Small confectioners who now dip their centres by hand want a machine to do it. We need a chocolate enrober with a take-off conveyor behind it.

1. Volume: 40 machines a year, built in our own sheet-metal, turning and welding shop. Dies and moulds can't be planned.
2. Work: coat centres up to 50 mm tall on every side, underside included. Output is 40 kg an hour of coated pieces of about 10 g.
3. Speed: the goods travel at 0.7 to 1.7 m/min, adjustable while running.
4. Chocolate: the operator fills it in tempered. Hold at least 20 litres at 30 to 32 °C.
5. Delivery: pieces leave on the customer's paper, 320 mm wide, on rolls with a 76 mm core. The paper is cut by hand and carried to racks in a room at 18 °C.
6. Working height: goods run 850 to 1,000 mm above the floor.
7. Space: 2.8 m long and 1.1 m deep, with 2.2 m of headroom, covers open.
8. Washing: it rolls, whole or in sections, through an 850 mm door into a wash bay 1.8 m long. Whatever lifts, pours or carries chocolate comes off without tools.
9. Mass: 200 kg at most, empty.
10. Power: ordinary 230 V single-phase sockets, 16 A.
11. Safety: hands are kept from moving parts. One button stops every drive, and none starts again by itself. No cover needs more than 50 N to open.
12. Abuse: chocolate will set in the machine overnight, and someone will start it like that. Nothing may break.

## Design

**Where the pieces set, and how many machines this is**

The floor length settles the cooling. Coated pieces need several minutes to set. At 1 m/min, five minutes in a tunnel is 5 m of belt, and I have 2.8 m for everything. So there is no tunnel. The pieces land on paper, start to set in room air, and finish on the racks.

The wash bay settles the rest of the layout. One stand for the whole line would be about 2.5 m long and wouldn't go into 1.8 m. I split it into an enrober on a 650 mm square stand and a take-off on a stand 440 mm wide, each on four castors. The stands are 40 mm square tube, 1.5 mm wall, in stainless 304.

**Lifting chocolate that sets every night**

The obvious lift is a pump and a heated pipe. A 40 mm pipe 600 mm long holds 0.75 litre, which sets whenever the heat is off, and pump and pipe must be stripped for washing. I use a wheel instead. A plastic disc dips into the tank, carries a film up on both faces, and a slotted chute strips it 1.2 mm from the disc. The chute falls 7 degrees to a trough over the belt, and the rest is gravity.

The wheel's diameter follows from the heights. Its lowest point is 697 mm above the floor, 7 mm over the tank's bottom, and the trough's rim is at 1,064 mm. A 350 mm wheel would top out at 1,047 mm, too low to feed it. At 430 mm the top is at 1,127 mm. The wheel is 20 mm HDPE: 2.9 dm³ weighs 2.8 kg, where steel would weigh 23 kg, too much to lift out every evening. A worm gearbox turns it at 45 rpm with 13 N m, which is 60 N at the rim.

The tank is folded from 2 mm sheet with sloping sides. By its section, 25 litres stand about 48 mm under the rim. A 500 W mat lies under the floor and both slopes. Warming 31 kg of chocolate by 1 K takes about 50 kJ, or 100 s before losses. Two 200 W quartz heaters keep trough and belt warm.

**Coating the underside**

The goods ride on a wire belt of 1 mm wires at 5.6 mm pitch, so most of the curtain falls through. Under the belt a pan catches it between a flap and a weir that both reach the wires. A 25 mm roller in that bath lifts chocolate against the undersides. Centres are laid on a separate short wire belt, which never meets the bath and stays cleaner. The two belts pass 2 mm apart.

Then come an air nozzle for the surplus, a grid that taps the belt, and a thin rod that turns against the goods and takes off the tails. Two six-tooth ratchets at 200 rpm give the grid 20 taps a second. One 3 mm round belt drives ratchets and rod from one motor.

Trough, nozzle and hood shutters all move in height, because a 50 mm piece and a flat one can't share a setting.

**The morning after**

The belt motor can give 10 N m. On a sprocket of 19.6 mm radius that is 510 N in the belt. The exit roller takes it on both strands, spread over 320 of the 345 mm between its bushes, and its core is 11.5 mm in the hook grooves: 1,020 × (345 / 4 − 320 / 8) / 149 = 317 MPa, beyond the 210 MPa or so at which annealed 304 yields. A stronger roller would be thicker and widen the step to the paper. I put a slip clutch in the drive instead. Disc springs press 1,800 N on two oiled bronze rings of 8.5 mm mean radius; at a friction of 0.1 they slip at 3.1 N m. The roller then sees about 98 MPa, and about 146 MPa if the rings run dry and hold 4.6 N m.

The clutch ends in a slot, and a sprung dog on the belt frame finds it within half a turn. So the whole belt frame pulls out without anyone undoing a coupling.

**The take-off**

A 1 mm polyurethane belt slides over a sheet bed and draws paper from the roll below. Its nose is an 8 mm bar that doesn't turn. A 26 mm roller like those on the return run would put the crest 9 mm further from the wire belt, and small pieces would tip. The nose slides 15 mm, which also gives the slack for splicing a new belt in place.

**Making forty a year**

With no dies, sheet parts are laser cut and folded on the brake with an inner radius of one thickness, and TIG welded where they stay together. Where a fold would spoil a fit, the cut comes afterwards: the chute's slot is milled once it is folded, so that its edges line up. The belt frame's shafts and rollers are bright bar with turned journals. The wheel is routed from plate, and the hood's panels are laser-cut 6 mm acrylic, cemented. Reflectors are aluminium; bushes and small rollers that run without grease are acetal. I buy motors, wire belts, chain, bearings, castors, heaters, switchgear and standard screws.

**Order of assembly**

The enrober's stand is welded first and gets its castors. Tank and cabinet are welded as one housing, the mat is stuck on, and the housing is bolted to the stand. Bearing housing, motors and blower go in from behind, then the wheel from the front, then the electrics. The belt frame is built on the bench with its belts and pushed in as a unit. Trough, chute, nozzle, heaters and hood follow. The take-off comes last: its stand is welded and gets castors and control box, then the bed is built, its belt threaded and spliced, and the whole set on the stand.

**Check against the brief**

1. Volume: met; no piece needs a die or mould.
2. Height: met. The trough's ends clear the belt by 75 mm at the top of their travel. Coverage and output: to be tested. At 1 m/min the belt passes 19 m² an hour, so 40 kg needs one 10 g piece per 48 cm².
3. Speed: top end met, 16 rpm × 123 mm = 1.97 m/min. Steady running at 0.7 is to be tested. The take-off reaches 2.2 m/min, so it keeps up. Adjusting while running: met, by a knob on each unit.
4. Chocolate: 25 litres, met. Holding 30 to 32 °C is to be tested.
5. Paper: met; the cones take 76 mm cores and the belts are 320 mm wide.
6. Working height: met, 923 mm on the wire belt and 916 mm on the paper.
7. Space: met. 2,530 mm long; about 955 mm deep with the hood open and the control box's door swinging out; 1,910 mm at the highest point of the hood's swing.
8. Washing: met for door, bay and removal, not shown for water. The enrober is 725 mm wide, and the take-off 1,575 mm long with its tray. Wheel, chute, trough and belt frame come off by hand screws; the tank only holds chocolate, so it stays, and is drained and washed in place. The cabinet's rear cover has air slots with only foam filters against spray, so they need a splash cover before anyone uses a hose.
9. Mass: met. I estimate 144 to 165 kg with a paper roll.
10. Power: met. Mat, heaters, wheel motor, blower and 24 V supply come to 1,150 W, 5 A. The take-off has its own plug.
11. Stop: met by the circuit; one button drops both units' drive contactors, and each needs a fresh start. Restart: met by the circuit, and still to be tested. A plain thermal protector in the wheel's motor would reset by itself when it cools, and the wheel would start. This one holds itself open for as long as it has voltage. It loses that only when someone turns the wheel's switch off or when the drive contactor drops, and the contactor needs the run switch again. The belts run on after such a trip. Hood: about 6.6 kg with its centre 290 mm from the hinge, lifted at 505 mm, is 37 N, met. Guarding: not met and still to be tested. With the hood open the enrober's drives run only while the run switch is held, but the round belt's two runs to its motor are then exposed. They also pass under the hood's exit side, where a gap of about 75 mm lets a hand in even with the hood shut. Runs and motor pulley need a cover whose switch cuts that motor, as it must come off by hand to free the belt. How it parts round the belt, what holds it and where its switch sits must be worked out. With the shutters up, the hood's mouths leave 107 mm over the belt, enough for an arm. How far it reaches toward wheel, chute and grid has to be worked out too, and the shutters' top stop lowered or a tunnel added to suit. The model below lacks the round belt's cover, the change to the hood's mouths, the splash cover over the air slots, the heater guards and the belt frame's lifting sign, and can't be released without all five.
12. Set chocolate: to be tested. The clutch limits the pull in the wire belts to about 160 N, or 235 N with dry rings, and their maker must confirm that they bear it. The round belt slips on its pulleys, and the wheel's motor has a thermal protector.

Three weak spots stay open. The belt frame weighs about 22 kg, so it is a two-person lift. Someone will try it alone, so it needs a two-person sign that marks where to hold its overhanging ends. The heater housings may reach 150 °C and stay hot after the hood opens. Each needs a spaced guard that is safe to touch; how hot that gets must be measured, and it takes room from the tilting. The clutch has a narrow window: I estimate 1.2 N m for normal running, and at a friction of 0.05 it would slip at 1.5. Running torque and the friction of fatty rings must be measured before release, and the disc springs set harder if the two come too close, as far as springs, exit roller and wire belts allow.

design.py (build123d, millimetres) builds the pieces and their assembly, and ends with product, the parts list, where each made piece names the folder of its shop programs. Its other words: bodies: what moves as one, the first standing still; joins: how the copies of a body hold; joints: a tree, each at 0 in the pose drawn; stops: copies that meet at the end of a range; couples: gears, screws, belts and cables; followers: pushed along until they touch; springs: their two ends; order: each copy with the way it comes from, and how far; show: about six seconds of the product at work; slings: cloth or cord fast to two bodies; carries: the load of its use; yearly: how many are made in a year; spec: the ratings, loads, sizes and flows of such a product; drives: what moves each axis; tools: tool points with their payload; harnesses: wires and cables with their ends, holds and runs, cut to length. Part 1 of 8:

FILE: design.py
"""Wheel-fed chocolate enrober with a paper take-off conveyor.

x runs across the belts from the cabinet's back to the operator, y along the flow, z up.
Turned, bought and repeated pieces stand on their own origin; a panel that is fitted once keeps the machine's datum, which its holes share with their neighbours.
"""
import re
from functools import partial
from itertools import cycle
from math import asin, atan2, copysign, cos, hypot, pi, radians, sin, sqrt, tan

from build123d import *


# ---------------------------------------------------------------- stock
THICK, SHEET, THIN, SKIN, LIGHT = 3, 2, 1.5, 1.2, 1
TUBE, TUBE_WALL = 40, 1.5
SMALL_TUBE = 20
CLEAR = {3: 3.4, 4: 4.5, 5: 5.5, 6: 6.6, 8: 9, 10: 11}
PITCH = {3: 0.5, 4: 0.7, 5: 0.8, 6: 1, 8: 1.25, 10: 1.5, 16: 2}
CLINCH = {4: (5.4, 7.9, 2), 5: (6.4, 8.7, 2), 6: (8.7, 11, 4)}  # hole, body, height
TAPPED = {5: 14, 6: 16, 8: 20, 10: 25}  # depth of a blind tapped hole
RELIEF = {5: (3.8, 1.5), 6: (4.6, 1.5), 8: (6.2, 2)}  # a thread's undercut: diameter, width
DOWEL_D, DOWEL_GRIP = 5, 0.02  # a dowel's hole is reamed so much under size
THUMB = {4: (16, 8, 9.5, 3.5), 5: (20, 10, 11.5, 4), 6: (24, 12, 15, 5)}  # DIN 464: head, collar, height, head's height

# ---------------------------------------------------------------- enrober stand
SIDE = 650
LEG_Z, STAND_TOP, PLUG_T = 190, 660, 20
LEG_XY = [(x, y) for y in (TUBE / 2, SIDE - TUBE / 2) for x in (TUBE / 2, SIDE - TUBE / 2)]
SHELF_Z, SHELF_INSET, SHELF_EDGE = 230, 22, 22
LIP_OUT, LIP_Z, LIP_H = 55, 655, 36
BASE_BOLT_INSET, SLEEVE_D = 80, 12
BASE_BOLTS = [(x, y) for y in (TUBE / 2, SIDE - TUBE / 2) for x in (BASE_BOLT_INSET, SIDE - BASE_BOLT_INSET)]
CASTOR_D, CASTOR_W, CASTOR_TOP, CASTOR_TRAIL, CASTOR_STEM, STEM_L = (125, 100), 32, 35, 38, 16, 80  # enrober, take-off
TYRE_DEPTH = 25  # on the diameter
CASTOR_SWING = [-62, -62, -62, -52, -22, -34, -36, -38]  # the way each wheel trails
LOCK_NUT_D, LOCK_NUT_H, TOMMY_D, TOMMY_L, TOMMY_SEAT = 26, 16, 7, 36, 2
TOMMY_SWING = [-35, -105, 160, -100, 10, 0, 150, -150]

# ---------------------------------------------------------------- tank and cabinet
FLOOR_T = 0.8  # it only closes the casing and carries the foam
BASE_Z = STAND_TOP + FLOOR_T
RIM_Z, CAB_X, CAB_TOP = 865, 180, 1295
WALL_BACK = CAB_X - SHEET
TANK_X = 618
TANK_FLOOR = 689
TANK_LINE = [(45, 790), (170, TANK_FLOOR), (400, TANK_FLOOR), (610, 770)]
DRAIN_X, DRAIN_Y, VALVE_Z, VALVE_HOLE = 555, 368, 635, 40  # the valve stands upright, with its inlet in the warm casing
MAT_T, MAT_TOP, MAT_INSET = 1.5, 763, 10  # the mat runs so far up both slopes
MAT_LEAD, MAT_SENSOR = (220, 390), (220, 572)
LAGGING_T, LAGGING_INSET = (10, 20), 42  # under and before the tank
G34, G34_PITCH, G34_L = 26.441, 1.814, 16  # G3/4
DRAIN_PIPE, DRAIN_L = (26.9, 2.6), TANK_FLOOR - SHEET / 2 - VALVE_Z - 18  # diameter and wall
COVER_SCREWS = [(y, z) for y in (34, SIDE - 34) for z in (720, 985, 1250)]
VENTS, VENT_PITCH, VENT_W, FILTER_SIZE = [(200, 780), (450, 1130)], 110, 90, (220, 130, 10)  # air slots in the rear cover
POST_Y, POST_TOP = (SMALL_TUBE / 2, SIDE - SMALL_TUBE / 2), 1486
RIB_DEPTH, NOZZLE_RIB, FOOT_RIB = 25, (4, 416, 19), (3, 240, 16)  # behind the wall: thickness, length, distance from the middle
SPLASH_Y, SPLASH_X, SPLASH_TOP = 12, 268, 1043
BADGE_AT, BADGE_SIZE = (SIDE / 2, 764), (95, 54)
RATING_SIZE, RATING_AT = (120, 40), [(86, 701), (1640, 866)]  # on the infeed wall, on the take-off
RIVET_D, RIVET_HOLE, RIVET_INSET, RIVET_GRIP = 3, 3.1, 6, 3
BADGE_RIVETS, RATING_RIVETS = ([(s * (wide / 2 - RIVET_INSET), 0) for s in (-1, 1)] for wide, _ in (BADGE_SIZE, RATING_SIZE))
TRAY_SCREW, INFEED_TRAY_Z, TRAY_PIN, TRAY_LIP = (420, 782), RIM_Z - 5, (-216, 875), 8.5  # the pin and the lip toward the tank
PROBE_AT, POCKET_BORE, POCKET_DEPTH, POCKET_HEAD = (445, 719), 6.2, 35, (16, 14)  # covered from 5 litres up
AIR_PROBE_AT, AIR_PROBE_L = (624, 1075), 40  # behind the nozzle, 50 short of the belt's edge
SLEEVE_AT = (197, 1232)
PEG_D, PEG_L, PEG_SLEEVE = 16, 80, (28, 95, 84)  # the sleeve's diameter, length and depth
GLANDS, MAINS_CORD_D, LEAD_D = [(100, 700), (100, 745)], 8.5, 6.5  # mains and link lead, in the exit wall
PARK_AT = (100, 958)  # a socket in the exit wall takes the link plug while the enrober works alone

# ---------------------------------------------------------------- control panel and electrics
PANEL_X, PANEL_W, PANEL_Z = 89, 134, (729, 1284)
PANEL_COLUMNS = (PANEL_X - 25, PANEL_X + 25)
PANEL_SCREWS = [(PANEL_X + s * 57, z) for s in (-1, 1) for z in (738, 1006, 1274)]
EARTH_SCREWS = [(PANEL_X + s * 37, z) for s in (-1, 1) for z in (755, 1194)]
CONTROLLERS = [(x, 1229) for x in PANEL_COLUMNS]
DIALS = [(x, 1119) for x in PANEL_COLUMNS]
SELECTORS = [(PANEL_X, 1163)] + [(x, 1050 - 64 * k) for k in range(4) for x in PANEL_COLUMNS]
RUN_SWITCH, RUN_TURN = 5, -45  # this one of the selectors springs back
PILOT_AT, MAIN_SWITCH_AT = (116, 1164), (PANEL_X + 5, 787)
DEVICE_HOLE, METER_HOLE = 22.3, 45.3  # IEC 60947-5-1, IEC 61554
STANDOFF_D, STANDOFF_H, GEAR_PLATE_T = 12, 10, 2
GEAR_FACE = WALL_BACK - STANDOFF_H - GEAR_PLATE_T
DUCT_W, DUCT_H, DUCT_WALL, DUCT_SLOT, DUCT_PITCH = 25, 80, 1.5, 8, 20
RISER_Y, LOW_DUCT_Z, TOP_DUCT_Z = 112.5, 682.5, 852.5
RISER_L, LOW_DUCT_L, TOP_DUCT_L = 500, 260, 380
GEAR_PLATE = [(98, 668), (410, 668), (410, 700), (555, 700), (555, 866), (148, 866), (148, 1172), (98, 1172)]
GEAR_PLATE_SCREWS = [(137, 710), (137, 825), (137, 1160), (545, 718), (545, 850)]
DIN_AT, DIN_L = (284, 767), 300
BOARD_AT, BOARD_SIZE, BOARD_T, BOARD_LIFT = (488, 775), (100, 60), 1.6, 8
BOARD_HOLES = [(-45, -25), (-45, 25), (45, -25), (45, 25), (0, -25)]
BOARD_TERMINALS, BOARD_TERMINAL_Y = {"J1": -34, "J2": -22.5, "J3": -11, "J4": 22}, -24  # supply, two motors, switches and potentiometer
BOARD_INPUTS = "FEED_B TOP_B FEED_A TOP_A TOP_A WIPER_A FOOT_A".split()  # the nets of J4
MAT_GROMMETS, CABINET_STUD = [(440, 680), (MAT_SENSOR[1], 745)], (180, 935)  # in and on the cabinet wall
WALL_LOOM_Y, SADDLE_SCREW = 540, (550, 1048)  # the screw beside the nozzle holds a loom behind the wall
RING_T, MOUNT_H, MOUNT_BASE, NUT_H, STUD_RIM = 0.8, 4.5, 1.5, 3.2, 1  # a ring terminal's tongue, a tie mount and its base, an M4 nut, a weld stud's flange

# ---------------------------------------------------------------- lifting wheel
WHEEL_AT, WHEEL_D, WHEEL_X, WHEEL_T, WHEEL_EDGE = (265, 912), 430, 212, 20, 2
WHEEL_PINS, WHEEL_PIN_D, WHEEL_PIN_HOLE = [(-17, 0), (17, 0)], 6, 6.2
WHEEL_FLANGE_D, WHEEL_KNOB_D, WHEEL_KNOB_T, WHEEL_STUD_L, HUB_WASHER_T = 46, 48, 10, 17, 4
HOUSING_L, HOUSING_D, HOUSING_PCD = 66, 80, 65  # worm box 030 side face
HOUSING_X = WALL_BACK - HOUSING_L
WORM_BOLTS, HOUSING_BOLTS = ([(HOUSING_PCD / 2 * cos(radians(a)), HOUSING_PCD / 2 * sin(radians(a))) for a in range(first, 360, 90)] for first in (0, 45))  # into the worm box, through the wall
WORM_HALF, WORM_HUB = 29, 63  # worm box 030: from its middle to a side face; its hollow shaft
WORM_SPIGOT = WORM_HUB / 2 - WORM_HALF  # flush with the shaft's end
BEARING_Z, BEARING_W, CIRCLIP_GROOVE = (WORM_SPIGOT, 42), 9, (33.7, 1.3)  # 6002, along the housing; DIN 472
CIRCLIP_Z = (BEARING_Z[1] + BEARING_W, BEARING_Z[1] - CIRCLIP_GROOVE[1])
SHAFT_SEAT, HOUSING_SEAT, SPACER_D = 15.01, 31.98, (19, 15.1)  # 6002: m5 and N7
HOUSING_WAIST, HOUSING_FLANGES, HOUSING_FILLET, HOUSING_RECESS = 42, (8, 10), 2.5, 3
CHUTE_Y, CHUTE_W, CHUTE_Z, CHUTE_L, CHUTE_SLOPE = 216, 44, 1097, 257, 7
CHUTE_SCREWS = [(CHUTE_Y + s * 13, 1166) for s in (-1, 1)]
CHUTE_WALLS = [(36, 10, 45), (38, 15, 56)]  # near and far wall: height at the tip, the angle at which its edge rises, height at the root
SCRAPE_GAP, FILM_GAP, INLET_Z = 1.2, 6, (4, 34)  # between chute and wheel

# ---------------------------------------------------------------- wire belt frame
MID_X, BELT_W, BELT_TOP = 430, 320, 923
WIRE, WIRE_PITCH, BELT_SPACES, STRAND_PITCH, HOOK_H = 1, 5.6, 5, 56, 0.9  # the hooks stand so far under the cross wires
BELT_BED, BELT_GAP = BELT_TOP - WIRE, 0.5  # the belts' underside; its gap over the fallen grid
JOINT_ROWS = [(k - BELT_SPACES / 2) * STRAND_PITCH for k in range(BELT_SPACES + 1)] + [s * (BELT_W / 2 - WIRE) for s in (-1, 1)]
HOOK_GROOVE = (1.25, 6)  # rollers and blades are relieved under the rows of hooks: depth, width
INNER_W, PLATE_T = 336, 6
REAR_IN, FRONT_IN = MID_X - INNER_W / 2, MID_X + INNER_W / 2
REAR_OUT, FRONT_OUT = REAR_IN - PLATE_T, FRONT_IN + PLATE_T
FRAME_Y, FRAME_TOP, COVER_END = (-236, 817), 925, 674
ROD_D, ROLLER_D, TRANSFER_Y, TRANSFER_GAP = 8, 14, 39, 2  # the gap between the infeed belt and the coating belt
ROLLER_BORE, ROLLER_BUSH_SEAT, ROLLER_BUSH_L = 8, 10, 9  # flanged bush 8 x 10 x 10
NOSE_Z, NOSE_REACH = BELT_BED - ROLLER_D / 2, (TRANSFER_GAP + ROLLER_D) / 2 + WIRE
ROLLERS = [(TRANSFER_Y + NOSE_REACH, NOSE_Z), (75, 880), (550, 880), (578, 901), (644, 900), (795, NOSE_Z)]  # coating belt: nose, two idlers, tensioner, snub, nose
ROLLERS += [(-228, NOSE_Z), (-32, 896), (TRANSFER_Y - NOSE_REACH, NOSE_Z)]  # infeed belt: its noses, and between them a tensioner
TAKE_UPS, TAKE_UP_TRAVEL, TAKE_UP_HOLES = [ROLLERS[3], ROLLERS[7]], 5, [(-12, 0), (12, 0)]  # each way
DRIVE_AT, SPROCKET_TEETH, SPROCKET_GAP, SPROCKET_W, HUB_L = (611, 891), 22, 2.5, 6, 10
INFEED_AT, SPROCKET_INSET = (0, 891), 8  # the infeed belt's shaft; from a row of hooks to its sprocket
SPROCKET_R = SPROCKET_TEETH * WIRE_PITCH / (2 * pi)
SPROCKET_X = [MID_X + row + side * SPROCKET_INSET for row, side in zip(JOINT_ROWS[:BELT_SPACES + 1], cycle((1, -1)))]
BELT_RAIL_D, BELT_RAIL_X = 4, [MID_X + k * STRAND_PITCH for k in (-2, 0, 2)]  # under every other space
LONG_RAILS, SHORT_RAILS = ((-99, 670), 228, 88), ((213, 316), 84, 48)  # the middles of the beds, a rail's length, the span of its two tie rods
SHAFT_D, HUB_BORE, BUSH_SEAT, BUSH_RIM = 12, 10, 12, 1  # cold-drawn bar h9
JOURNAL = HUB_BORE - 0.05
BATH_AT, BATH_D, PAN_Y, PAN_Z, PAN_SLOPE = (150, 909), 25, (110, 264), 887, 4  # the pan falls toward its flap
CHAIN_X, CHAIN_PITCH, CHAIN_TEETH, BATH_TEETH, CHAIN_ROLLER, CHAIN_PLATE = 618, 6, 18, 12, 4, 5  # ISO 606 04
CHAIN_R, BATH_CHAIN_R = (CHAIN_PITCH * teeth / (2 * pi) for teeth in (CHAIN_TEETH, BATH_TEETH))
JOCKEY_AT, JOCKEY_D, JOCKEY_BORE, JOCKEY_L, JOCKEY_HEAD, JOCKEY_TRAVEL = (32, 880), 16, 10.2, 20, (14, 4), (-2, 11)  # lifts a bight of the slack run, and takes up 15 mm
CHAIN_GUIDES = [(BATH_AT[0] + s * 25, 907) for s in (1, -1)]  # two more jockeys lay the chain's back round the bath roller's sprocket
CHAIN_GUIDES += [(60, 888)]  # a third ends the bight, and keeps the slack run down under that sprocket
CHAIN_TRAY_Y, CHAIN_TRAY_Z = (-60, 660), RIM_Z + 3
SHAKER_AT, RATCHET_TEETH, RATCHET_W, RATCHET_SPIN = (512, 896), 6, 12, 29  # a tooth stands upright
RATCHET_TIP, RATCHET_ROOT = (14.5, 1.5), (11.5, 2.8)  # radius and rounding
GRID_AT, GRID_L, GRID_TUBE, FINGER_T, FINGER_ROUND = (370, 912), 150, (14, 9), 3, 3
GRID_LIFT, GRID_SWING = 0.75, (-0.85, 0.02)
BELT_HUMP, BELT_SAG_R = (544, 405), 100  # where the raised belt comes down on its bed again
FINGER_X = [MID_X + k * STRAND_PITCH for k in (-2, -0.7, 0.7, 2)]
RATCHET_X, RATCHET_PIN_D, RATCHET_PIN_Z = (MID_X - 70, MID_X + 70), 3, (RATCHET_W + HUB_L) / 2
STROKE_SCREW_Y, STROKE_REACH = 512, 10.5
BLADES, FLAP_AT, BLADE_LEAN, LEVER_D, LEVER_L = [(264, 912), (545, 912)], (113, 902), 24, 4, 54
BLADE_RODS = BLADES + [FLAP_AT]  # weir, wiper and the pan's flap
BLADE_ROD_D, BLADE_SEAT, BLADE_STUD_L, LEVER_SEAT, LEVER_THREAD_L, FLAP_TILT = 10, 6.1, 11, 4, 10, 17
FRICTION_GAP, FRICTION_DISCS = 1.6, (12.5, 6.2, 0.5, 3, 1.8)  # a washer; the disc springs' outside, bore, thickness, number and pressed height
LEVER_X, BLADE_SWING = FRONT_IN - 4, [(-44, 34), (-44, 44), (0, 80)]
DRIP_Y, DRIP_Z, DRIP_SLOPE = (602, 800), 866, 6  # the pan under the exit
DETAILER_AT, DETAILER_D, DETAILER_SEAT, COLLAR_D = (809, 918), 5, 8, 11
SCRAPER_L, SCRAPER_LEAN, SCRAPER_REACH, SCRAPER_LIP, SCRAPER_SCREW, SCRAPER_EYE_D = 112, 18, 32, 10, (756, 906), 15
SCRAPER_DOWN = Vector(0, sin(radians(SCRAPER_LEAN)), -cos(radians(SCRAPER_LEAN)))
SCRAPER_PLANE = Plane(Vector(MID_X, *DETAILER_AT) + SCRAPER_DOWN * (DETAILER_D / 2 + 0.2 + SCRAPER_REACH), x_dir=(-1, 0, 0), z_dir=Vector(-1, 0, 0).cross(SCRAPER_DOWN))
SCRAPER_EYE = tuple(SCRAPER_PLANE.to_local_coords(Vector(MID_X, *SCRAPER_SCREW)))[1:]
CORD_X, CORD_D, GROOVE_MOUTH, SHAKER_MOTOR_AT = 244.5, 3, 3.6, (585, 1015)
MOTOR_PULLEY_R, MOTOR_PULLEY_D, MOTOR_PULLEY_RIM = 10, 23, 4.5  # the belt's radius on it, its outside, and from its groove to its end
MOTOR_PULLEY_BORE, MOTOR_PULLEY_SCREW, SEAL_RECESS_D = 36, 20, 18  # depths from its foot; the recess covers the V-ring
PULLEY_R, PULLEY_W, PULLEY_HUB = (29, 13), 5, 7  # shaker and detailer
CORD_GUIDES = [(688, 910), (640, 914)]  # two jockeys behind the rear plate turn the round belt up to its motor
HOLD_DOWN, LUG_T, FRAME_KNOB_D, FRAME_POST_D = (245, 36), 4, 18, 12
FRAME_PIN, FRAME_PIN_D, FRAME_PIN_L, FRAME_PIN_TIP, FRAME_LIFT = (634, 877), 8, 14, (3, 4), 3  # the pin lies along the shafts; its cone's tip and length
COVER_STUDS, COVER_STUD_D = [(-112, 897), (526, 897)], 10
BOW_AT, BOW_L, BOW_LEAN, BOW_W, BOW_SWING = (436, 1029), 92, 23, 280, (-162, 166)
BOW_D, BOW_BEND, BOW_SEAT, BOW_ROD_D = 5, 10, 4, 10
BRIDGE_Y, BRIDGE_FOOT, BRIDGE_TOP, BRIDGE_W, BRIDGE_T = 728, 944, 1026, 25, 4
BRIDGE_SCREWS = (392, 440)
GUARD_SCREWS, GUARD_LIFT, GUARD_SLOPE = [(552, 895), (770, 880)], 15, 1.1
GUARD_X, GUARD_HALF, GUARD_CHEEK = REAR_OUT - GUARD_LIFT - THIN, PULLEY_R[0] + 4.5, (475, 620, 932)  # the rear plate's edge rises to the guard's top: from, to, height
GUARD_MOUTH = (626, 674)  # where the round belt leaves the guard's top
COUPLING_COVER = [(585, RIM_Z + 1), (585, 912), (626, 912), (647, 891), (647, RIM_Z + 1)]  # its section
RAIL_RODS = [(y + s * span / 2, BELT_BED - BELT_RAIL_D - ROD_D / 2) for middles, _, span in (LONG_RAILS, SHORT_RAILS) for y in middles for s in (-1, 1)]
PAN_RODS = [(y, z + (y - start) * tan(radians(slope)) - (ROD_D + t) / 2 / cos(radians(slope)))
            for rods, start, z, slope, t in (((125, 245), PAN_Y[0], PAN_Z, PAN_SLOPE, THIN), ((706, 745), DRIP_Y[0], DRIP_Z, DRIP_SLOPE, LIGHT)) for y in rods]
TIE_RODS = RAIL_RODS + PAN_RODS + [GRID_AT]
BELT_MOTOR, SHAKER_MOTOR = (56, 140, 45), (42, 112, 35)  # diameter, length, hole circle
BELT_MOTOR_BOSS, SHAKER_MOTOR_BOSS = (22, SHEET), (26, 10)  # diameter and length; the second stands out of the wall
BELT_MOTOR_SHAFT_L, SHAKER_MOTOR_SHAFT_L, MOTOR_SHIFT = 23, 44, 0.5  # the belt motor is set in line with the drive shaft
COUPLING_D, COUPLING_BORE, COUPLING_SCREW, COUPLING_SLOT = 28, 17, 6, (5, 5)  # the slot's width and depth
DOG_X, DOG_FLANGE, DOG_NECK, DOG_BORE, DOG_TRAVEL = 227.5, (32, 5), (14, 16), 10.5, 5.5  # diameter and end of flange and neck
DOG_PINS, DOG_PIN_D, CROSS_PIN_D, CROSS_PIN_Z, DOG_SEAT = [(-12, 0), (12, 0)], 4, 3, 12.5, 22  # from the dog's face to its cross pin and to its spring's seat
CLUTCH_HUB_L, CLUTCH_STUD, CLUTCH_FLOOR, CLUTCH_BORE, CLUTCH_HOLE, LINING = 20, (8, 22.5), 3, 20.2, 8.2, (20, 14, 1)
CLUTCH_THREAD_L, CLUTCH_DISCS = 12, (16, 8.2, 1.8, 3, 5.75)  # three nested pairs

# ---------------------------------------------------------------- curtain trough
TROUGH_Y, SUPPORT_W, TROUGH_TOP = 196, 102, 1064
TROUGH_NEAR, TROUGH_FAR, TROUGH_END_T = 165, 241, 6
TROUGH_LIP, TROUGH_KNEE = (159, 982), 1015
TROUGH_SCREW_Z, TROUGH_PIN_Z, TROUGH_TRAVEL = 1021, 985, (-12, 21.7)  # up until it meets the chute
TROUGH_PIN_HEAD, TROUGH_PIN_L = 8, 11
TROUGH_PLAY, GATE_PLAY, TROUGH_GRIP = 0.6, 0.6, 14  # between the supports; at each end of the gate; the far wall's lip
GATE_PIN = (TROUGH_NEAR + 2 * THIN + 0.2 + 2.5, 1005)
GATE_X, GATE_Y, GATE_Z, GATE_TRAVEL = (MID_X - 130, MID_X + 130), 158, 1070, 3.5
LUG_TOP, LUG_D, LUG_L = 1056, 2 * (TROUGH_NEAR - GATE_Y), 15

# ---------------------------------------------------------------- blower, nozzle and heaters
NOZZLE_AT, NOZZLE_X, NOZZLE_TRAVEL, NOZZLE_LEVER_SPIN = (459, 1155), (290, 588), 105, -75
NOZZLE_TUBE, DISC_D, DRAW_ROD_D, DRAW_THREAD_L = (16, 10), 50, 8, 16
NOZZLE_SLOT, BLIND_T, BLIND_LAP = 12.2, 1, 12
NUT_PIN, SLIDE_BAR, SLIDE_BOSS = (0, -12), (30, 12), BLIND_T + SHEET - 0.3
NOZZLE_FACE_Y, NOZZLE_Z, NOZZLE_DEPTH, NOZZLE_ROOF, NOZZLE_SLIT = 447, (1065, 1171), 76, 20, 2
AIR_AT, HOSE_BORE, HOSE_D = (392, 1218), 32, 35
AIR_PORT_D, AIR_GRILLE = HOSE_BORE - 2 * THIN, (8, 2)  # pitch and width of the bars that keep fingers from the blower
AIR_SCREWS = [(a * 33, b * 31) for a in (-1, 1) for b in (-1, 1)]
ROOF_UP = Vector(0, sin(radians(NOZZLE_ROOF)), cos(radians(NOZZLE_ROOF)))
ELBOW_FOOT = Vector(425, NOZZLE_FACE_Y + THIN + 30, NOZZLE_Z[1] - 1 - 30 * tan(radians(NOZZLE_ROOF))) + ROOF_UP * (THIN / 2)
ELBOW_R, ELBOW_ANGLE, ELBOW_ENDS, ELBOW_SWING = 48, 60, (10, 22), 215
HOSE_THROUGH = [(268, 404, 1243), (318, 434, 1266)]
CLIP_W, CLIP_REACH, CLIP_EYE_D, CLIP_EYE_SPAN, CLIP_HEAD = 20, 28, 10, 14, (24, 18, 22)  # from the hose's axis to the screw; its head's diameter, foot and top
CLIP_SWING = [("-z", 0), ("+z", 15)]  # both screws lie on the infeed side: head up at the wall, head down at the elbow
FAN_AT, FAN_D, FAN_W, FAN_BLADES, SCROLL = (-59, 85), 108, 40, 24, (59, 64, 69, 74)  # the scroll's radius at each quarter turn
FAN_INLET, FAN_SLOT = (44, 36, 28, 20, 12), 6  # ring slots: outer radii and width
LAMP_Y, LAMP_Z, LAMP_TILT, LAMP_X = (66, SIDE - 66), 1220, (47, -20), (273, 511)
HEATER_L = LAMP_X[1] - LAMP_X[0]
LAMP_BAR, LAMP_FOOT_T, FOOT_HOLES = 15, 5, [(0, 34), (0, -34)]
LAMP_SWING = [(0, 72), (-22, 0)]  # from straight down, 6 inside the hood's side, toward the middle; the exit heater stops short of the nozzle's elbow
TILT_PIN_D, TILT_PIN_LEAD = 3, 36  # a stop pin meets the arm's lower flat so many degrees from its middle
TILT_PIN_R = (LAMP_BAR + TILT_PIN_D) / 2 / cos(radians(TILT_PIN_LEAD))
TILT_PINS = [[(TILT_PIN_R * sin(radians(a)), -TILT_PIN_R * cos(radians(a))) for a in sorted({low + TILT_PIN_LEAD, high - TILT_PIN_LEAD})] for low, high in LAMP_SWING]
FOOT_CUP, BLIND_NUT = (24, 20, 17), (14, 10, 18)  # closed sockets in the cabinet wall: body, spigot, length
FOOT_CUP_BORE, BLIND_NUT_DEPTH = (17, 14), 13
TILT_SHOULDER, TILT_WASHER_T, TILT_DISCS = 12, 1.6, 5
ROOF_Y = -LAMP_BAR / 2 - SHEET  # the reflector's back, from the arm's axis
REFLECTOR_SIDE = [(30, ROOF_Y - THIN / 2), (30, -34), (50, -79)]
STRAP_W, STRAP_HOLES = 30, [(x, z) for z in (-7, 7) for x in (-13, 13)]
STRAP_Z = (STRAP_W / 2 + 1, HEATER_L - STRAP_W / 2 - 1)
LAMP_SOCKETS = [(108, 1225), (524, 1214)]
CAP_HOLES = [(-11, -23), (11, -23)]
HOLDER_Z, HEATER_TUBE_AT = (62, 197), (0, -42)  # in the reflector
HOLDER_HOLES = [(11, 0), (-11, 0)]  # beside the arm, where a key reaches; one is used
GRILLE_SCREWS = [(-37, -70), (37, -70)]
GRILLE_Y, GRILLE_HALF, GRILLE_FLANGE, GRILLE_BAR, GRILLE_WINDOWS = -78, 47, 13, 5, 4
SCREEN_WIRE, SCREEN_PITCH = 0.4, 2
CORD_GRIP_AT, CORD_GRIP_D, HEATER_LEAD_D = (-11, -28), 16, 5.7
GRIP_THREAD_L, GRIP_H, GRIP_FLATS = 6, 19, 18
CUT_OUT_AT, CUT_OUT_NECK, CUT_OUT_TABS = (336, 1160), 12, 21  # through the cabinet wall, midway between the heaters
HOOD_SWITCH_AT, SENSOR_HOLES, SENSOR_EAR = (620, 1135), [(-12, 0), (12, 0)], 2  # behind the cabinet wall

# ---------------------------------------------------------------- hood: u from the cabinet wall, v down from its top
HOOD_T, HOOD_U, HOOD_V, HOOD_Y, HOOD_OPEN = 6, 465, 352, (3, SIDE - 3), 135
HINGE_X, HINGE_RISE, HINGE_Y, HINGE_L = CAB_X + 1, 7, (112, SIDE - 112), 56
HINGE_Z = CAB_TOP + HINGE_RISE
HINGE_HOLES, LEAF_T = [(17, -14), (17, 14)], 5
MOUTH_U, MOUTH_V, EXIT_LEG_V = (92, 449), 265, 287
SHUTTER_V, SHUTTER_TRAVEL, PLUNGER_V, PLUNGER_STEP = (175, 285), (-28, 56), 197, 28
MOUTH_MID = sum(MOUTH_U) / 2
GUIDE_W, GUIDE_T, GUIDE_V = 16, 12, (136, 352)
GUIDE_SCREW = (5, 102.5)  # from the inner edge, from the middle
INSERT_D, CATCH_HOLE = 5, 6.5  # for a brass insert M4; for the catch, whose plate is welded
PLUNGER_PULL, PLUNGER_SEAT, PLUNGER_HOLES = 6, 5.2, [(-15, 0), (15, 0)]
CATCH_UV = (236, 22)
MAGNET_AT, MAGNET_SIZE = (10, HOOD_SWITCH_AT[1] + 8 - CAB_TOP), (12, 5)
HANDLE_V, HANDLE_SPAN = 322, 120
BUFFER_R, BUFFER_STEM = 9, 5
BUFFER_Z = HINGE_Z + (HINGE_RISE - BUFFER_R + (HINGE_X - BUFFER_STEM) * sin(radians(HOOD_OPEN))) / -cos(radians(HOOD_OPEN))

# ---------------------------------------------------------------- take-off
BED_W = 440
BED_X = (MID_X - BED_W / 2, MID_X + BED_W / 2)
BED_LEG_X, BED_LEG_Y, BED_LEG_Z = (BED_X[0] + TUBE / 2, BED_X[1] - TUBE / 2), (1142, 2077), 178
BED_LEG_XY = [(x, y) for y in BED_LEG_Y for x in BED_LEG_X]
RAIL_Y, RAIL_Z, RAIL_FLANGE, FLANGE_END, END_FLANGE = (887, 2291), (835, 905), 46, 2200, 14
PAD_L, PAD_T, PAD_HOLES, FAR_LEG_TOP = 110, 4, (-42, 42), 810
LOW_TUBE_Z, MID_TUBE_Z, SHELF_TAB = 250, 440, 140
CROSS_TUBES = [(BED_LEG_Y[0], LOW_TUBE_Z), (BED_LEG_Y[1], LOW_TUBE_Z), (BED_LEG_Y[1], MID_TUBE_Z)]
SLIDER_TOP, SLIDER_Y, BAND_T = 915, (1022, 2200), 1
BED_BARS, BAR_D, BAR_THREAD, BAND_ROLLER_D = [(1040, 871), (1097, 871)], 16, 10, 26
BED_TIES, TIE_D = [(985, 848), (2152, 882)], 10
DRUM_D = 70
DRUM_AT = (2243, SLIDER_TOP - DRUM_D / 2)
NIP_GAP, NIP_LEAN, NIP_TAIL = 2.5, 40, 10  # the slider's end is folded back along the drum: gap, degrees from upright, length past its nearest point
DRUM_BEARING_HOLES, EXTENSION_HOLES = [(0, -17), (0, 17)], [(-30, 0), (30, 0)]
INNER_BEARING_SPIN = 35  # the rear bearing lies inside its rail, and is turned clear of the flange
BAND_MOTOR_HOLES = [(a * 24, b) for a in (-1, 1) for b in (0, -32)]
STEER_AT, STEER_TRAVEL, STAR_SCREW_L = (1149, 868), (-10, 20), 65
KNIFE_D = 8
KNIFE_AT = (820, SLIDER_TOP - KNIFE_D / 2)
NOSE_END, NOSE_PIN_Y, NOSE_LEVER_Y, NOSE_LEVER_SPIN, NOSE_TRAVEL = 1005, 932, 981, 90, 15
CHEEK_PIN, CHEEK_PIN_D, NOSE_GRIP_D, NOSE_SLIDE_T = (865, 889), 12, 16, 8
PAPER_AT, PAPER_D, PAPER_END, PAPER_T, CORE_D, SPINDLE_D = (995, 648), 156, 1410, 0.2, (76, 96), 10
CONE_HUB = (5, (BED_W - BELT_W) / 2 - TUBE - THICK - 0.5)  # from the roll's face
WEIGHT_AT, WEIGHT_STEPS = (445, 1003), [(38, 46), (8, 55), (18, 61)]  # body, neck and knob: diameter, top
TRAY_Y, TRAY_Z, REST_PIN_D = (717, 862), 746, 6
ARM_SCREW = (BED_LEG_Y[0], TRAY_Z - SMALL_TUBE / 2)
REST_PINS, ARM_GROOVE = [(ARM_SCREW[0] + s * 13, ARM_SCREW[1]) for s in (-1, 1)], 4
BOX_X, BOX_Y, BOX_Z, DOOR_X = (480, 613), (1793, 1988), (477, 777), 635
BOX_MID = (sum(BOX_Y) / 2, sum(BOX_Z) / 2)
BOX_ARM_X, BOX_ARM_Y = BOX_X[0] - TUBE / 2, 1785
BOX_BOLTS = [(BOX_MID[0], 500), (BOX_MID[0], 730)]
BOX_POST_TOP = BOX_BOLTS[1][1] + TUBE / 2
DOOR_AXIS, DOOR_HINGE_Z, DOOR_OPEN, BUTTON_TRAVEL = (BOX_X[1] - 1.5, BOX_Y[1] + 5), (530, 724), 112, 4
DOOR_SWITCH, DOOR_LOCK, DOOR_STOP = (1909, 717), (1832, 627), (1909, 618)
DOOR_ROW = [(DOOR_STOP[0] + 40 * k, 541) for k in (-1, 0, 1)]
BOX_SOCKET, BOX_LINK, BOX_GLANDS = (553, 696), (556, 617), [(520, 1902), (520, 1934)]
SOCKET_SCREWS, SOCKET_FLANGE_T = [(a * 21, b * 23) for a in (-1, 1) for b in (-1, 1)], 5
BOX_DIN_AT, BOX_DIN_L, BOX_BOARD_AT = (BOX_MID[0], 592), 162, (1891, 726)
BOX_FACE = BOX_X[0] + THIN + STANDOFF_H + GEAR_PLATE_T
BOX_LOOM_Z = (516, 666)
SEAL_T, SEAL_SQUEEZE = 5, 1.5
DOOR_DEPTH = DOOR_X - BOX_X[1] - SEAL_T + SEAL_SQUEEZE
BOX_STUD, DOOR_STUD = (560, 1830), (1850, 690)  # earth studs on the floor and the door
MAINS_PLUGS = [((899, 839, 20), 55), ((678, 1407, 20), -62)]  # on the floor: place, and the way the pins point


# ================================================================ features that many pieces share
CUT = Mode.SUBTRACT
WAYS = {"+x": (1, 0, 0), "-x": (-1, 0, 0), "+y": (0, 1, 0), "-y": (0, -1, 0), "+z": (0, 0, 1), "-z": (0, 0, -1)}


def facing(x, y, z, way="+z"):
    """A plane that looks along way; an upright one has its y upward."""
    return Plane((x, y, z), x_dir={"+x": (0, 1, 0), "-x": (0, -1, 0), "+y": (-1, 0, 0)}.get(way, (1, 0, 0)), z_dir=WAYS[way])


def at(x, y, z, way="+z", spin=0):
    """The place of a piece whose z axis points along way."""
    return facing(x, y, z, way).location * Rot(0, 0, spin)


def around(centre, offsets):
    return [(centre[0] + a, centre[1] + b) for a, b in offsets]


def corners(a, b):
    return [(i * a / 2, j * b / 2) for i in (-1, 1) for j in (-1, 1)]


def both_hands(side):
    return [(-x, *rest) for x, *rest in side[::-1]] + side


def block(x0, x1, y0, y1, z0, z1, mode=Mode.ADD):
    with Locations(((x0 + x1) / 2, (y0 + y1) / 2, (z0 + z1) / 2)):
        Box(abs(x1 - x0), abs(y1 - y0), abs(z1 - z0), mode=mode)


def spot_on(axis, along, a, b):
    """A point so far along an axis; a and b are its other two coordinates, in the order x, y, z."""
    return {"x": [along, a, b], "y": [a, along, b], "z": [a, b, along]}[axis]


def rod(d, start, end, spots=((0, 0),), axis="z", mode=Mode.ADD):
    with Locations(*[at(*spot_on(axis, (start + end) / 2, *p), "+" + axis) for p in spots]):
        Cylinder(d / 2, abs(end - start), mode=mode)


def bore(d, start, end, spots=((0, 0),), axis="z"):
    rod(d, start, end, spots, axis, CUT)


def blind(d, mouth, floor, spots=((0, 0),), axis="z"):
    """Drilled holes that end in the drill's point."""
    bore(d, mouth, floor, spots, axis)
    with Locations(*[at(*spot_on(axis, floor, *p), ("+" if floor > mouth else "-") + axis) for p in spots]):
        Cone(d / 2, 0, 0.3 * d, align=(Align.CENTER, Align.CENTER, Align.MIN), mode=CUT)


def outline(plane, points):
    """A sketch through points; a third number rounds that corner."""
    flat = [p[:2] for p in points]
    turning = sum(a[0] * b[1] - a[1] * b[0] for a, b in zip(flat, flat[1:] + flat[:1]))
    with BuildSketch(plane) as sketch:
        Polygon(*(flat if turning > 0 else flat[::-1]), align=None)
        for a, b, r in (p for p in points if len(p) == 3):
            fillet(sketch.vertices().sort_by_distance((a, b, 0))[0], r)
    return sketch.sketch


def oblong(plane, a0, a1, b0, b1, r=0):
    return outline(plane, [(a, b, r) if r else (a, b) for a, b in ((a0, b0), (a1, b0), (a1, b1), (a0, b1))])


def slot(plane, start, end, width):
    """A round-ended slot between two centres."""
    with BuildSketch(plane) as sketch:
        SlotCenterPoint(((start[0] + end[0]) / 2, (start[1] + end[1]) / 2), end, width)
    return sketch.sketch


def folded(plane, points, t, r=None):
    """The section of a folded sheet whose middle runs through points; the inner radius is one thickness."""
    r = r or t
    ways = [(Vector(*b) - Vector(*a)).normalized() for a, b in zip(points, points[1:])]
    sides = {1: [], -1: []}
    for point, before, after in zip(points, ways[:1] + ways, ways + ways[-1:]):
        mitre = Vector(0, 0, 1).cross(before + after) * (t / 2 / (1 + before.dot(after)))
        turn = before.cross(after).Z
        for side, line in sides.items():
            p = Vector(*point) + mitre * side
            line.append((p.X, p.Y, r if turn * side > 0 else r + t) if abs(turn) > 1e-6 else (p.X, p.Y))
    return outline(plane, sides[1] + sides[-1][::-1])


def flange(plane, start, end, height, t, ears=(0, 0)):
    """A square flange on a flat that lies on plane and ends 2 t left of the line start to end; a negative height folds down. Ears close a corner."""
    a, b = (plane.from_local_coords((*p, t / 2)) for p in (start, end))
    along, reach = (b - a).normalized(), height - t / 2 * (1 if height > 0 else -1)
    across = Plane(a, x_dir=along.cross(plane.z_dir), z_dir=-along)
    extrude(folded(across, [(-3 * t, 0), (-t / 2, 0), (-t / 2, reach)], t), -(b - a).length)
    if any(ears):
        extrude(oblong(across.offset(ears[0]), -t, 0, 1.5 * t * (1 if height > 0 else -1), reach), -(b - a).length - sum(ears))


def pan(plane, a0, a1, b0, b1, t, heights):
    """A sheet with flanges along its b0, a1, b1 and a0 edges (0: none); the sizes are outside ones."""
    south, east, north, west = (2 * t * bool(h) for h in heights)
    u0, u1, v0, v1 = a0 + west, a1 - east, b0 + south, b1 - north
    extrude(oblong(plane, u0, u1, v0, v1), t)
    for k, edge in enumerate((((u0, b0), (u1, b0)), ((a1, v0), (a1, v1)), ((u1, b1), (u0, b1)), ((a0, v1), (a0, v0)))):
        if heights[k]:
            flange(plane, *edge, heights[k], t, [(t - 0.2) * bool(heights[j % 4]) for j in (k - 1, k + 1)])


def turned(*points):
    """A body of revolution about z, through (diameter, z) points."""
    revolve(outline(Plane.XZ, [(p[0] / 2, *p[1:]) for p in points]), Axis.Z)


def stud(d, length):
    """The outline of a threaded end under z = 0, with its chamfer and undercut."""
    root, relief = RELIEF[d]
    return (0, -length), (root, -length), (d, (d - root) / 2 - length), (d, -relief), (root, -relief), (root, 0)


def hexagon(flats, z0, z1, mode=Mode.ADD):
    r = flats / sqrt(3)
    extrude(outline(Plane.XY.offset(z0), [(r * cos(k * pi / 3), r * sin(k * pi / 3)) for k in range(6)]), z1 - z0, mode=mode)


def square_tube(size, length):
    extrude(oblong(Plane.XY, -size / 2, size / 2, -size / 2, size / 2, 2 * TUBE_WALL), length)
    inner = size / 2 - TUBE_WALL
    extrude(oblong(Plane.XY, -inner, inner, -inner, inner, TUBE_WALL), length, mode=CUT)


def loop(wheels, off=0):
    """The line of a belt, anticlockwise round wheels (a, b, radius); a negative radius bears on its back."""
    wheels = [(a, b, r + off) for a, b, r in wheels]
    pairs = list(zip(wheels, wheels[1:] + wheels[:1]))
    heading = [atan2(q[1] - p[1], q[0] - p[0]) + asin((p[2] - q[2]) / hypot(q[0] - p[0], q[1] - p[1])) for p, q in pairs]
    edges = []
    for k, (p, q) in enumerate(pairs):
        come, go = heading[k - 1], heading[k]
        wrap = (go - come) % (2 * pi) if p[2] > 0 else -((come - go) % (2 * pi))
        on = [(w[0] + w[2] * sin(h), w[1] - w[2] * cos(h)) for w, h in ((p, come), (p, come + wrap / 2), (p, go), (q, go))]
        edges += [Edge.make_three_point_arc(*on[:3]), Edge.make_line(*on[2:])]
    return Wire(edges)


def band(plane, wheels, inner, outer):
    """The side view of a belt, between two distances from its wheels."""
    return plane * Face(loop(wheels, outer), [loop(wheels, inner)])


def links(wheels, off, pitch, first):
    """Points at even steps round a belt, one of them at first."""
    line = loop(wheels, off)
    count, start = round(line.length / pitch), line.param_at_point(first)
    return [tuple(line.position_at((start + k / count) % 1))[:2] for k in range(count)]


# ================================================================ standard parts
def make_button_screw(d, length):
    """ISO 7380."""
    head, high = {3: 5.7, 4: 7.6, 5: 9.5, 6: 10.5}[d], 0.55 * d
    with BuildPart() as screw:
        turned((0, -length), (0.76 * d, -length), (d, 0.12 * d - length), (d, 0), (head, 0), (head, 0.15 * high), (0.85 * head, 0.55 * high), (0.45 * head, high), (0, high))
        hexagon(0.6 * d, 0.35 * high, high, CUT)
    return screw.part


def make_cap_screw(d, length):
    """ISO 4762."""
    with BuildPart() as screw:
        turned((0, -length), (0.88 * d, -length), (d, 0.06 * d - length), (d, 0), (1.6 * d, 0), (1.6 * d, d, 0.1 * d), (0, d))
        hexagon(0.8 * d, 0.45 * d, d, CUT)
    return screw.part


def make_hex_bolt(d, length):
    """ISO 4017."""
    flats, high = {5: (8, 3.5), 6: (10, 4), 8: (13, 5.3)}[d]
    with BuildPart() as bolt:
        hexagon(flats, 0, high)
        rod(d, -length, 0)
    return bolt.part


def make_set_screw(d, length):
    """ISO 4026."""
    with BuildPart() as screw:
        turned((0, -length), (0.76 * d, -length), (d, 0.12 * d - length), (d, 0), (0, 0))
        hexagon(d / 2, -0.45 * d, 0, CUT)
    return screw.part


def make_shoulder_screw(length):
    """ISO 7379, shoulder 8; tip is the length of its thread."""
    d, thread, tip, head, high = 8, 6, 11, 13, 5.5
    with BuildPart() as screw:
        turned((0, -tip), (thread, -tip), (thread, 0), (d - 0.04, 0), (d - 0.04, length), (head, length), (head, length + high), (0, length + high))
        hexagon(d / 2, length + high - 3, length + high, CUT)
    return screw.part


def make_nut(d, flats, high):
    with BuildPart() as nut:
        hexagon(flats, 0, high)
        bore(d, 0, high)
    return nut.part


def make_dome_nut():
    """DIN 1587 M5."""
    with BuildPart() as nut:
        hexagon(8, 0, 4)
        turned((0, 4), (7.6, 4), (7.6, 10, 3.6), (0, 10))
        bore(5, 0, 7)
    return nut.part


def make_insert_nut(d=8):
    """ISO 7040."""
    flats, body, high = {6: (10, 5.2, 7), 8: (13, 6.8, 9.2)}[d]
    with BuildPart() as nut:
        hexagon(flats, 0, body)
        turned((0, body), (0.94 * flats, body), (0.94 * flats, high, 0.9), (0, high))
        bore(d, 0, high)
    return nut.part

def make_disc_springs(outside, hole, t, count, high):
    """DIN 2093, stacked in turn and pressed to this height."""
    cone = high / count - t
    with BuildPart() as stack:
        turned((hole, 0), (outside, 0), (outside, high), (hole, high))
        for k, (mouth, tip) in zip(range(count + 1), cycle([(hole / 2 - 0.1, outside / 2 - 0.4), (outside / 2 + 0.1, hole / 2 + 0.4)])):
            z = k * high / count
            revolve(outline(Plane.XZ, [(mouth, z - cone), (tip, z), (mouth, z + cone)]), Axis.Z, mode=CUT)
    return stack.part


def make_coil_spring(wire, coil, turns, length):
    with BuildPart() as spring:
        with BuildLine():
            line = Helix((length - wire) / turns, length - wire, coil / 2, center=(0, 0, wire / 2))
        with BuildSketch(Plane(line @ 0, z_dir=line % 0)):
            Circle(wire / 2)
        sweep(is_frenet=True)
    return spring.part


def make_clinch_nut(d):
    shank, body, high = CLINCH[d]
    with BuildPart() as nut:
        turned((d, -0.9), (shank, -0.9), (shank, 0), (body, 0), (body, high), (d, high))
    return nut.part


def make_thumb_screw(d, length):
    head, collar, high, rim = THUMB[d]
    with BuildPart() as screw:
        turned((0, -length), (d, -length), (d, 0), (collar, 0), (collar, high - rim, 1), (head, high - rim, 0.5), (head, high, 0.5), (0, high))
    return screw.part


def make_ring(outside, inside, length):
    """A plain sleeve, washer, spacer or bearing ring."""
    with BuildPart() as ring:
        rod(outside, 0, length)
        bore(inside, 0, length)
    return ring.part


def make_pin(d, length, edge=0.3):
    with BuildPart() as pin:
        rod(d, 0, length)
        chamfer(pin.edges().filter_by(GeomType.CIRCLE), edge)
    return pin.part


def make_spring_pin(d, length):
    """ISO 8752, about its middle."""
    with BuildPart() as pin:
        rod(d, -length / 2, length / 2)
        chamfer(pin.edges().filter_by(GeomType.CIRCLE), 0.4)
        bore(0.6 * d, -length, length)
        block(-0.25, 0.25, -d, 0, -length, length, CUT)
    return pin.part


def make_spring_washer():
    """DIN 127 B, M5."""
    with BuildPart() as washer:
        turned((5.1, 0), (9.2, 0), (9.2, 1.2), (5.1, 1.2))
        block(0, 5, -0.15, 0.15, 0, 1.2, CUT)
    return washer.part


def make_circlip():
    """DIN 472, 32 x 1.2."""
    outer, thick = CIRCLIP_GROOVE[0] / 2, 1.2
    with BuildPart() as clip:
        rod(2 * outer, 0, thick)
        bore(2 * outer - 5.1, 0, thick, [(0, -0.6)])
        block(-8.5, 8.5, -outer, 5.5 - outer, 0, thick)
        rod(2 * outer, 0, thick, mode=Mode.INTERSECT)
        block(-3.3, 3.3, -outer, 0, 0, thick, CUT)
        bore(2.5, 0, thick, [(-5.8, -13.3), (5.8, -13.3)])
    return clip.part


def make_tapped_bar(d, length, thread, both=True):
    """A round bar that is tapped at its far end, or at both."""
    with BuildPart() as bar:
        rod(d, 0, length)
        bore(thread, length - TAPPED[thread], length)
        if both:
            bore(thread, 0, TAPPED[thread])
    return bar.part


def make_flanged_bush(hole, outside, rim, rim_t, length=PLATE_T):
    with BuildPart() as bush:
        turned((hole, -length), (outside, -length), (outside, 0), (rim, 0), (rim, rim_t), (hole, rim_t))
    return bush.part


def make_clamp_lever(reach, stud, high=26, rise=3):
    """An adjustable lever with an M6 stud, or tapped M8 if it has none."""
    hub = 0.29 * reach
    with BuildPart() as lever:
        turned((0, 0), (0.8 * hub, 0), (0.8 * hub, 5), (hub, 5), (0.9 * hub, high, 1.5), (0, high))
        for x, z, wide, deep in ((0, high - 0.4 * hub, 0.62, 0.5), (reach, high + rise, 0.7, 0.36)):
            with BuildSketch(facing(x, 0, z, "+x")):
                RectangleRounded(wide * hub, deep * hub, 0.14 * hub)
        loft()
        if stud:
            rod(6, -stud, 0)
        else:
            bore(8, 0, 14)
    return lever.part


def make_ball_knob():
    """DIN 319, 16 mm, M4."""
    with BuildPart() as knob:
        Sphere(8)
        block(-8, 8, -8, 8, -8, -7, CUT)
        bore(4, -8, 0)
    return knob.part


def make_gland(cable):
    """M16 x 1.5."""
    with BuildPart() as gland:
        turned((0, -8), (16, -8), (16, 0), (15.2, 0), (15.2, 5.5), (21.2, 5.5), (21.2, 19), (15.2, 25), (0, 25))
        hexagon(19, 0, 3.5)
        bore(cable, -8, 25)
    return gland.part


def make_tube_cap(size):
    inner, skirt = size / 2 - TUBE_WALL + 0.03, size / 4 + 2
    with BuildPart() as cap:
        extrude(oblong(Plane.XY, -size / 2, size / 2, -size / 2, size / 2, 3), 3)
        extrude(oblong(Plane.XY, -inner, inner, -inner, inner, TUBE_WALL), -skirt)
        block(2 - inner, inner - 2, 2 - inner, inner - 2, -skirt, 0, CUT)
    return cap.part


def make_label(wide, high, thick=LIGHT, rivets=()):
    with BuildPart() as label:
        extrude(oblong(Plane.XY, -wide / 2, wide / 2, -high / 2, high / 2, 2), thick)
        if rivets:
            bore(RIVET_HOLE, 0, thick, rivets)
    return label.part


def make_blind_rivet():
    """ISO 15983, as set, with the stub of its mandrel."""
    with BuildPart() as rivet:
        turned((0, 0.3), (1.8, 0.3), (1.8, 1), (3.8, 1, 2), (6, 0.35), (6, 0), (RIVET_D, 0), (RIVET_D, -RIVET_GRIP), (4.4, -RIVET_GRIP), (4.4, -RIVET_GRIP - 1.5), (RIVET_D, -RIVET_GRIP - 3.5, 1), (0, -RIVET_GRIP - 3.5))
    return rivet.part


# ================================================================ castors and stands
def make_castor_head():
    with BuildPart() as head:
        turned((0, -20), (24, -20), (24, -17.2), (16, -17.2), (16, -14), (66, -14), (66, -7, 5), (44, -5), (24, -5), (24, -3, 1), (0, -3))
        rod(CASTOR_STEM, -3, STEM_L)
    return head.part


def make_castor_fork(d):
    axle, toe = -d / 2 - CASTOR_TOP, CASTOR_TRAIL + 0.44 * d
    with BuildPart() as fork:
        turned((16.2, -17), (56, -17), (56, -26), (62, -26), (62, -14.2), (16.2, -14.2))
        for y in (-18, 20.5):
            extrude(outline(Plane.XZ.offset(y), [(-23, -17), (-20, -52, 20), (CASTOR_TRAIL - 8, axle - 13, 8), (CASTOR_TRAIL + 13, axle - 9, 8), (CASTOR_TRAIL + 12, -44, 10),
                                                 (toe - 4, -42), (toe - 4, -36), (toe - 26, -22, 8), (22, -17)]), -2.5)
        extrude(folded(Plane.XZ, [(27, -22), (toe - 28, -24), (toe - 15, -37), (toe - 3, -39)], 2.5), 18, both=True)  # brake pedal
        extrude(oblong(Plane.XY.offset(-42), toe - 13, toe, -21, 21, 4), 6)
        block(toe - 32, toe - 14, -12, 12, -28, -21)
        rod(8, -20, 20, [(CASTOR_TRAIL, axle)], "y")
        with BuildSketch(facing(CASTOR_TRAIL, -20.5, axle, "-y"), facing(CASTOR_TRAIL, 20.5, axle, "+y")):  # the axle's head and nut
            RegularPolygon(6.5, 6, major_radius=False)
        extrude(amount=6.5)
    return fork.part


def make_castor_wheel(d):
    rim = d - TYRE_DEPTH
    with BuildPart() as wheel:
        turned((8.2, 0), (rim, 0), (rim, 15), (rim - 6, 15), (rim - 10, 12), (30, 15), (24, 17.8), (8.2, 17.8))
        mirror(about=Plane.XY)
    return wheel.part


def make_castor_tyre(d):
    with BuildPart() as tyre:
        turned((d - TYRE_DEPTH, -CASTOR_W / 2), (d, -CASTOR_W / 2, 8), (d, CASTOR_W / 2, 8), (d - TYRE_DEPTH, CASTOR_W / 2))
    return tyre.part


def make_lock_nut():
    with BuildPart() as nut:
        rod(LOCK_NUT_D, 0, LOCK_NUT_H)
        chamfer(nut.edges().filter_by(GeomType.CIRCLE), 1)
        bore(CASTOR_STEM, 0, LOCK_NUT_H)
        blind(TOMMY_D, LOCK_NUT_D / 2, LOCK_NUT_D / 2 - TOMMY_SEAT, [(0, LOCK_NUT_H / 2)], "x")
    return nut.part


def make_leg_plug():
    with BuildPart() as plug:
        extrude(oblong(Plane.XY, -TUBE / 2, TUBE / 2, -TUBE / 2, TUBE / 2, 2 * TUBE_WALL), PLUG_T)
        bore(CASTOR_STEM, 0, PLUG_T)
    return plug.part


def make_tube(length, size=TUBE, holes=(), d=0):
    """A sawn square tube, with holes across it along x."""
    with BuildPart() as tube:
        square_tube(size, length)
        if holes:
            bore(d, -size, size, [(0, z) for z in holes], "x")
    return tube.part


def make_mitred_tube(size, length, both=True, holes=(), axis="y"):
    """Mitred at its start, or at both ends, with its long side toward -x; the holes take sleeves."""
    with BuildPart() as tube:
        square_tube(size, length)
        extrude(outline(Plane.XZ, [(-size / 2, 0), (size / 2, size), (size / 2, length - size * both), (-size / 2, length)]), size, both=True, mode=Mode.INTERSECT)
        if holes:
            bore(SLEEVE_D, -size, size, [(0, z) for z in holes], axis)
    return tube.part


def make_stand_shelf():
    edge, leg = SIDE / 2 - SHELF_INSET, SIDE / 2 - TUBE
    with BuildPart() as shelf:
        block(2 * THIN - edge, edge - 2 * THIN, -leg, leg, 0, THIN)
        block(-leg, leg, 2 * THIN - edge, edge - 2 * THIN, 0, THIN)
        for turn, height in ((0, SHELF_EDGE), (90, -SHELF_EDGE), (180, SHELF_EDGE), (270, SHELF_EDGE)):  # the operator's edge is folded down
            flange(Plane.XY.rotated((0, 0, turn)), (-leg, -edge), (leg, -edge), height, THIN)
    return shelf.part


def make_front_lip():
    with BuildPart() as lip:
        extrude(folded(Plane.XZ, [(0, SHEET / 2), (LIP_OUT - SHEET / 2, SHEET / 2), (LIP_OUT - SHEET / 2, LIP_H)], SHEET), SIDE / 2 - 3, both=True)
        fillet(lip.edges().filter_by(Axis.X).group_by(Axis.Z)[-1], 20)
    return lip.part


# ================================================================ tank and cabinet
def end_wall():
    """The L-shaped wall, with its flanges toward +y."""
    extrude(outline(Plane.XZ, [(2 * SHEET, BASE_Z + 2 * SHEET), (SIDE, BASE_Z + 2 * SHEET), (SIDE, RIM_Z, 2 * SHEET), (CAB_X, RIM_Z), (CAB_X, CAB_TOP, 2 * SHEET), (2 * SHEET, CAB_TOP)]), -SHEET)
    flange(Plane.ZX, (BASE_Z, SIDE - 2 * SHEET), (BASE_Z, 2 * SHEET), 38, SHEET)
    flange(Plane.ZX, (BASE_Z + 2 * SHEET, 0), (CAB_TOP - 2 * SHEET, 0), 45, SHEET)
    bore(CLINCH[6][0], BASE_Z, BASE_Z + SHEET, BASE_BOLTS[:2])
    bore(CLINCH[4][0], 0, SHEET, COVER_SCREWS[:3], "x")
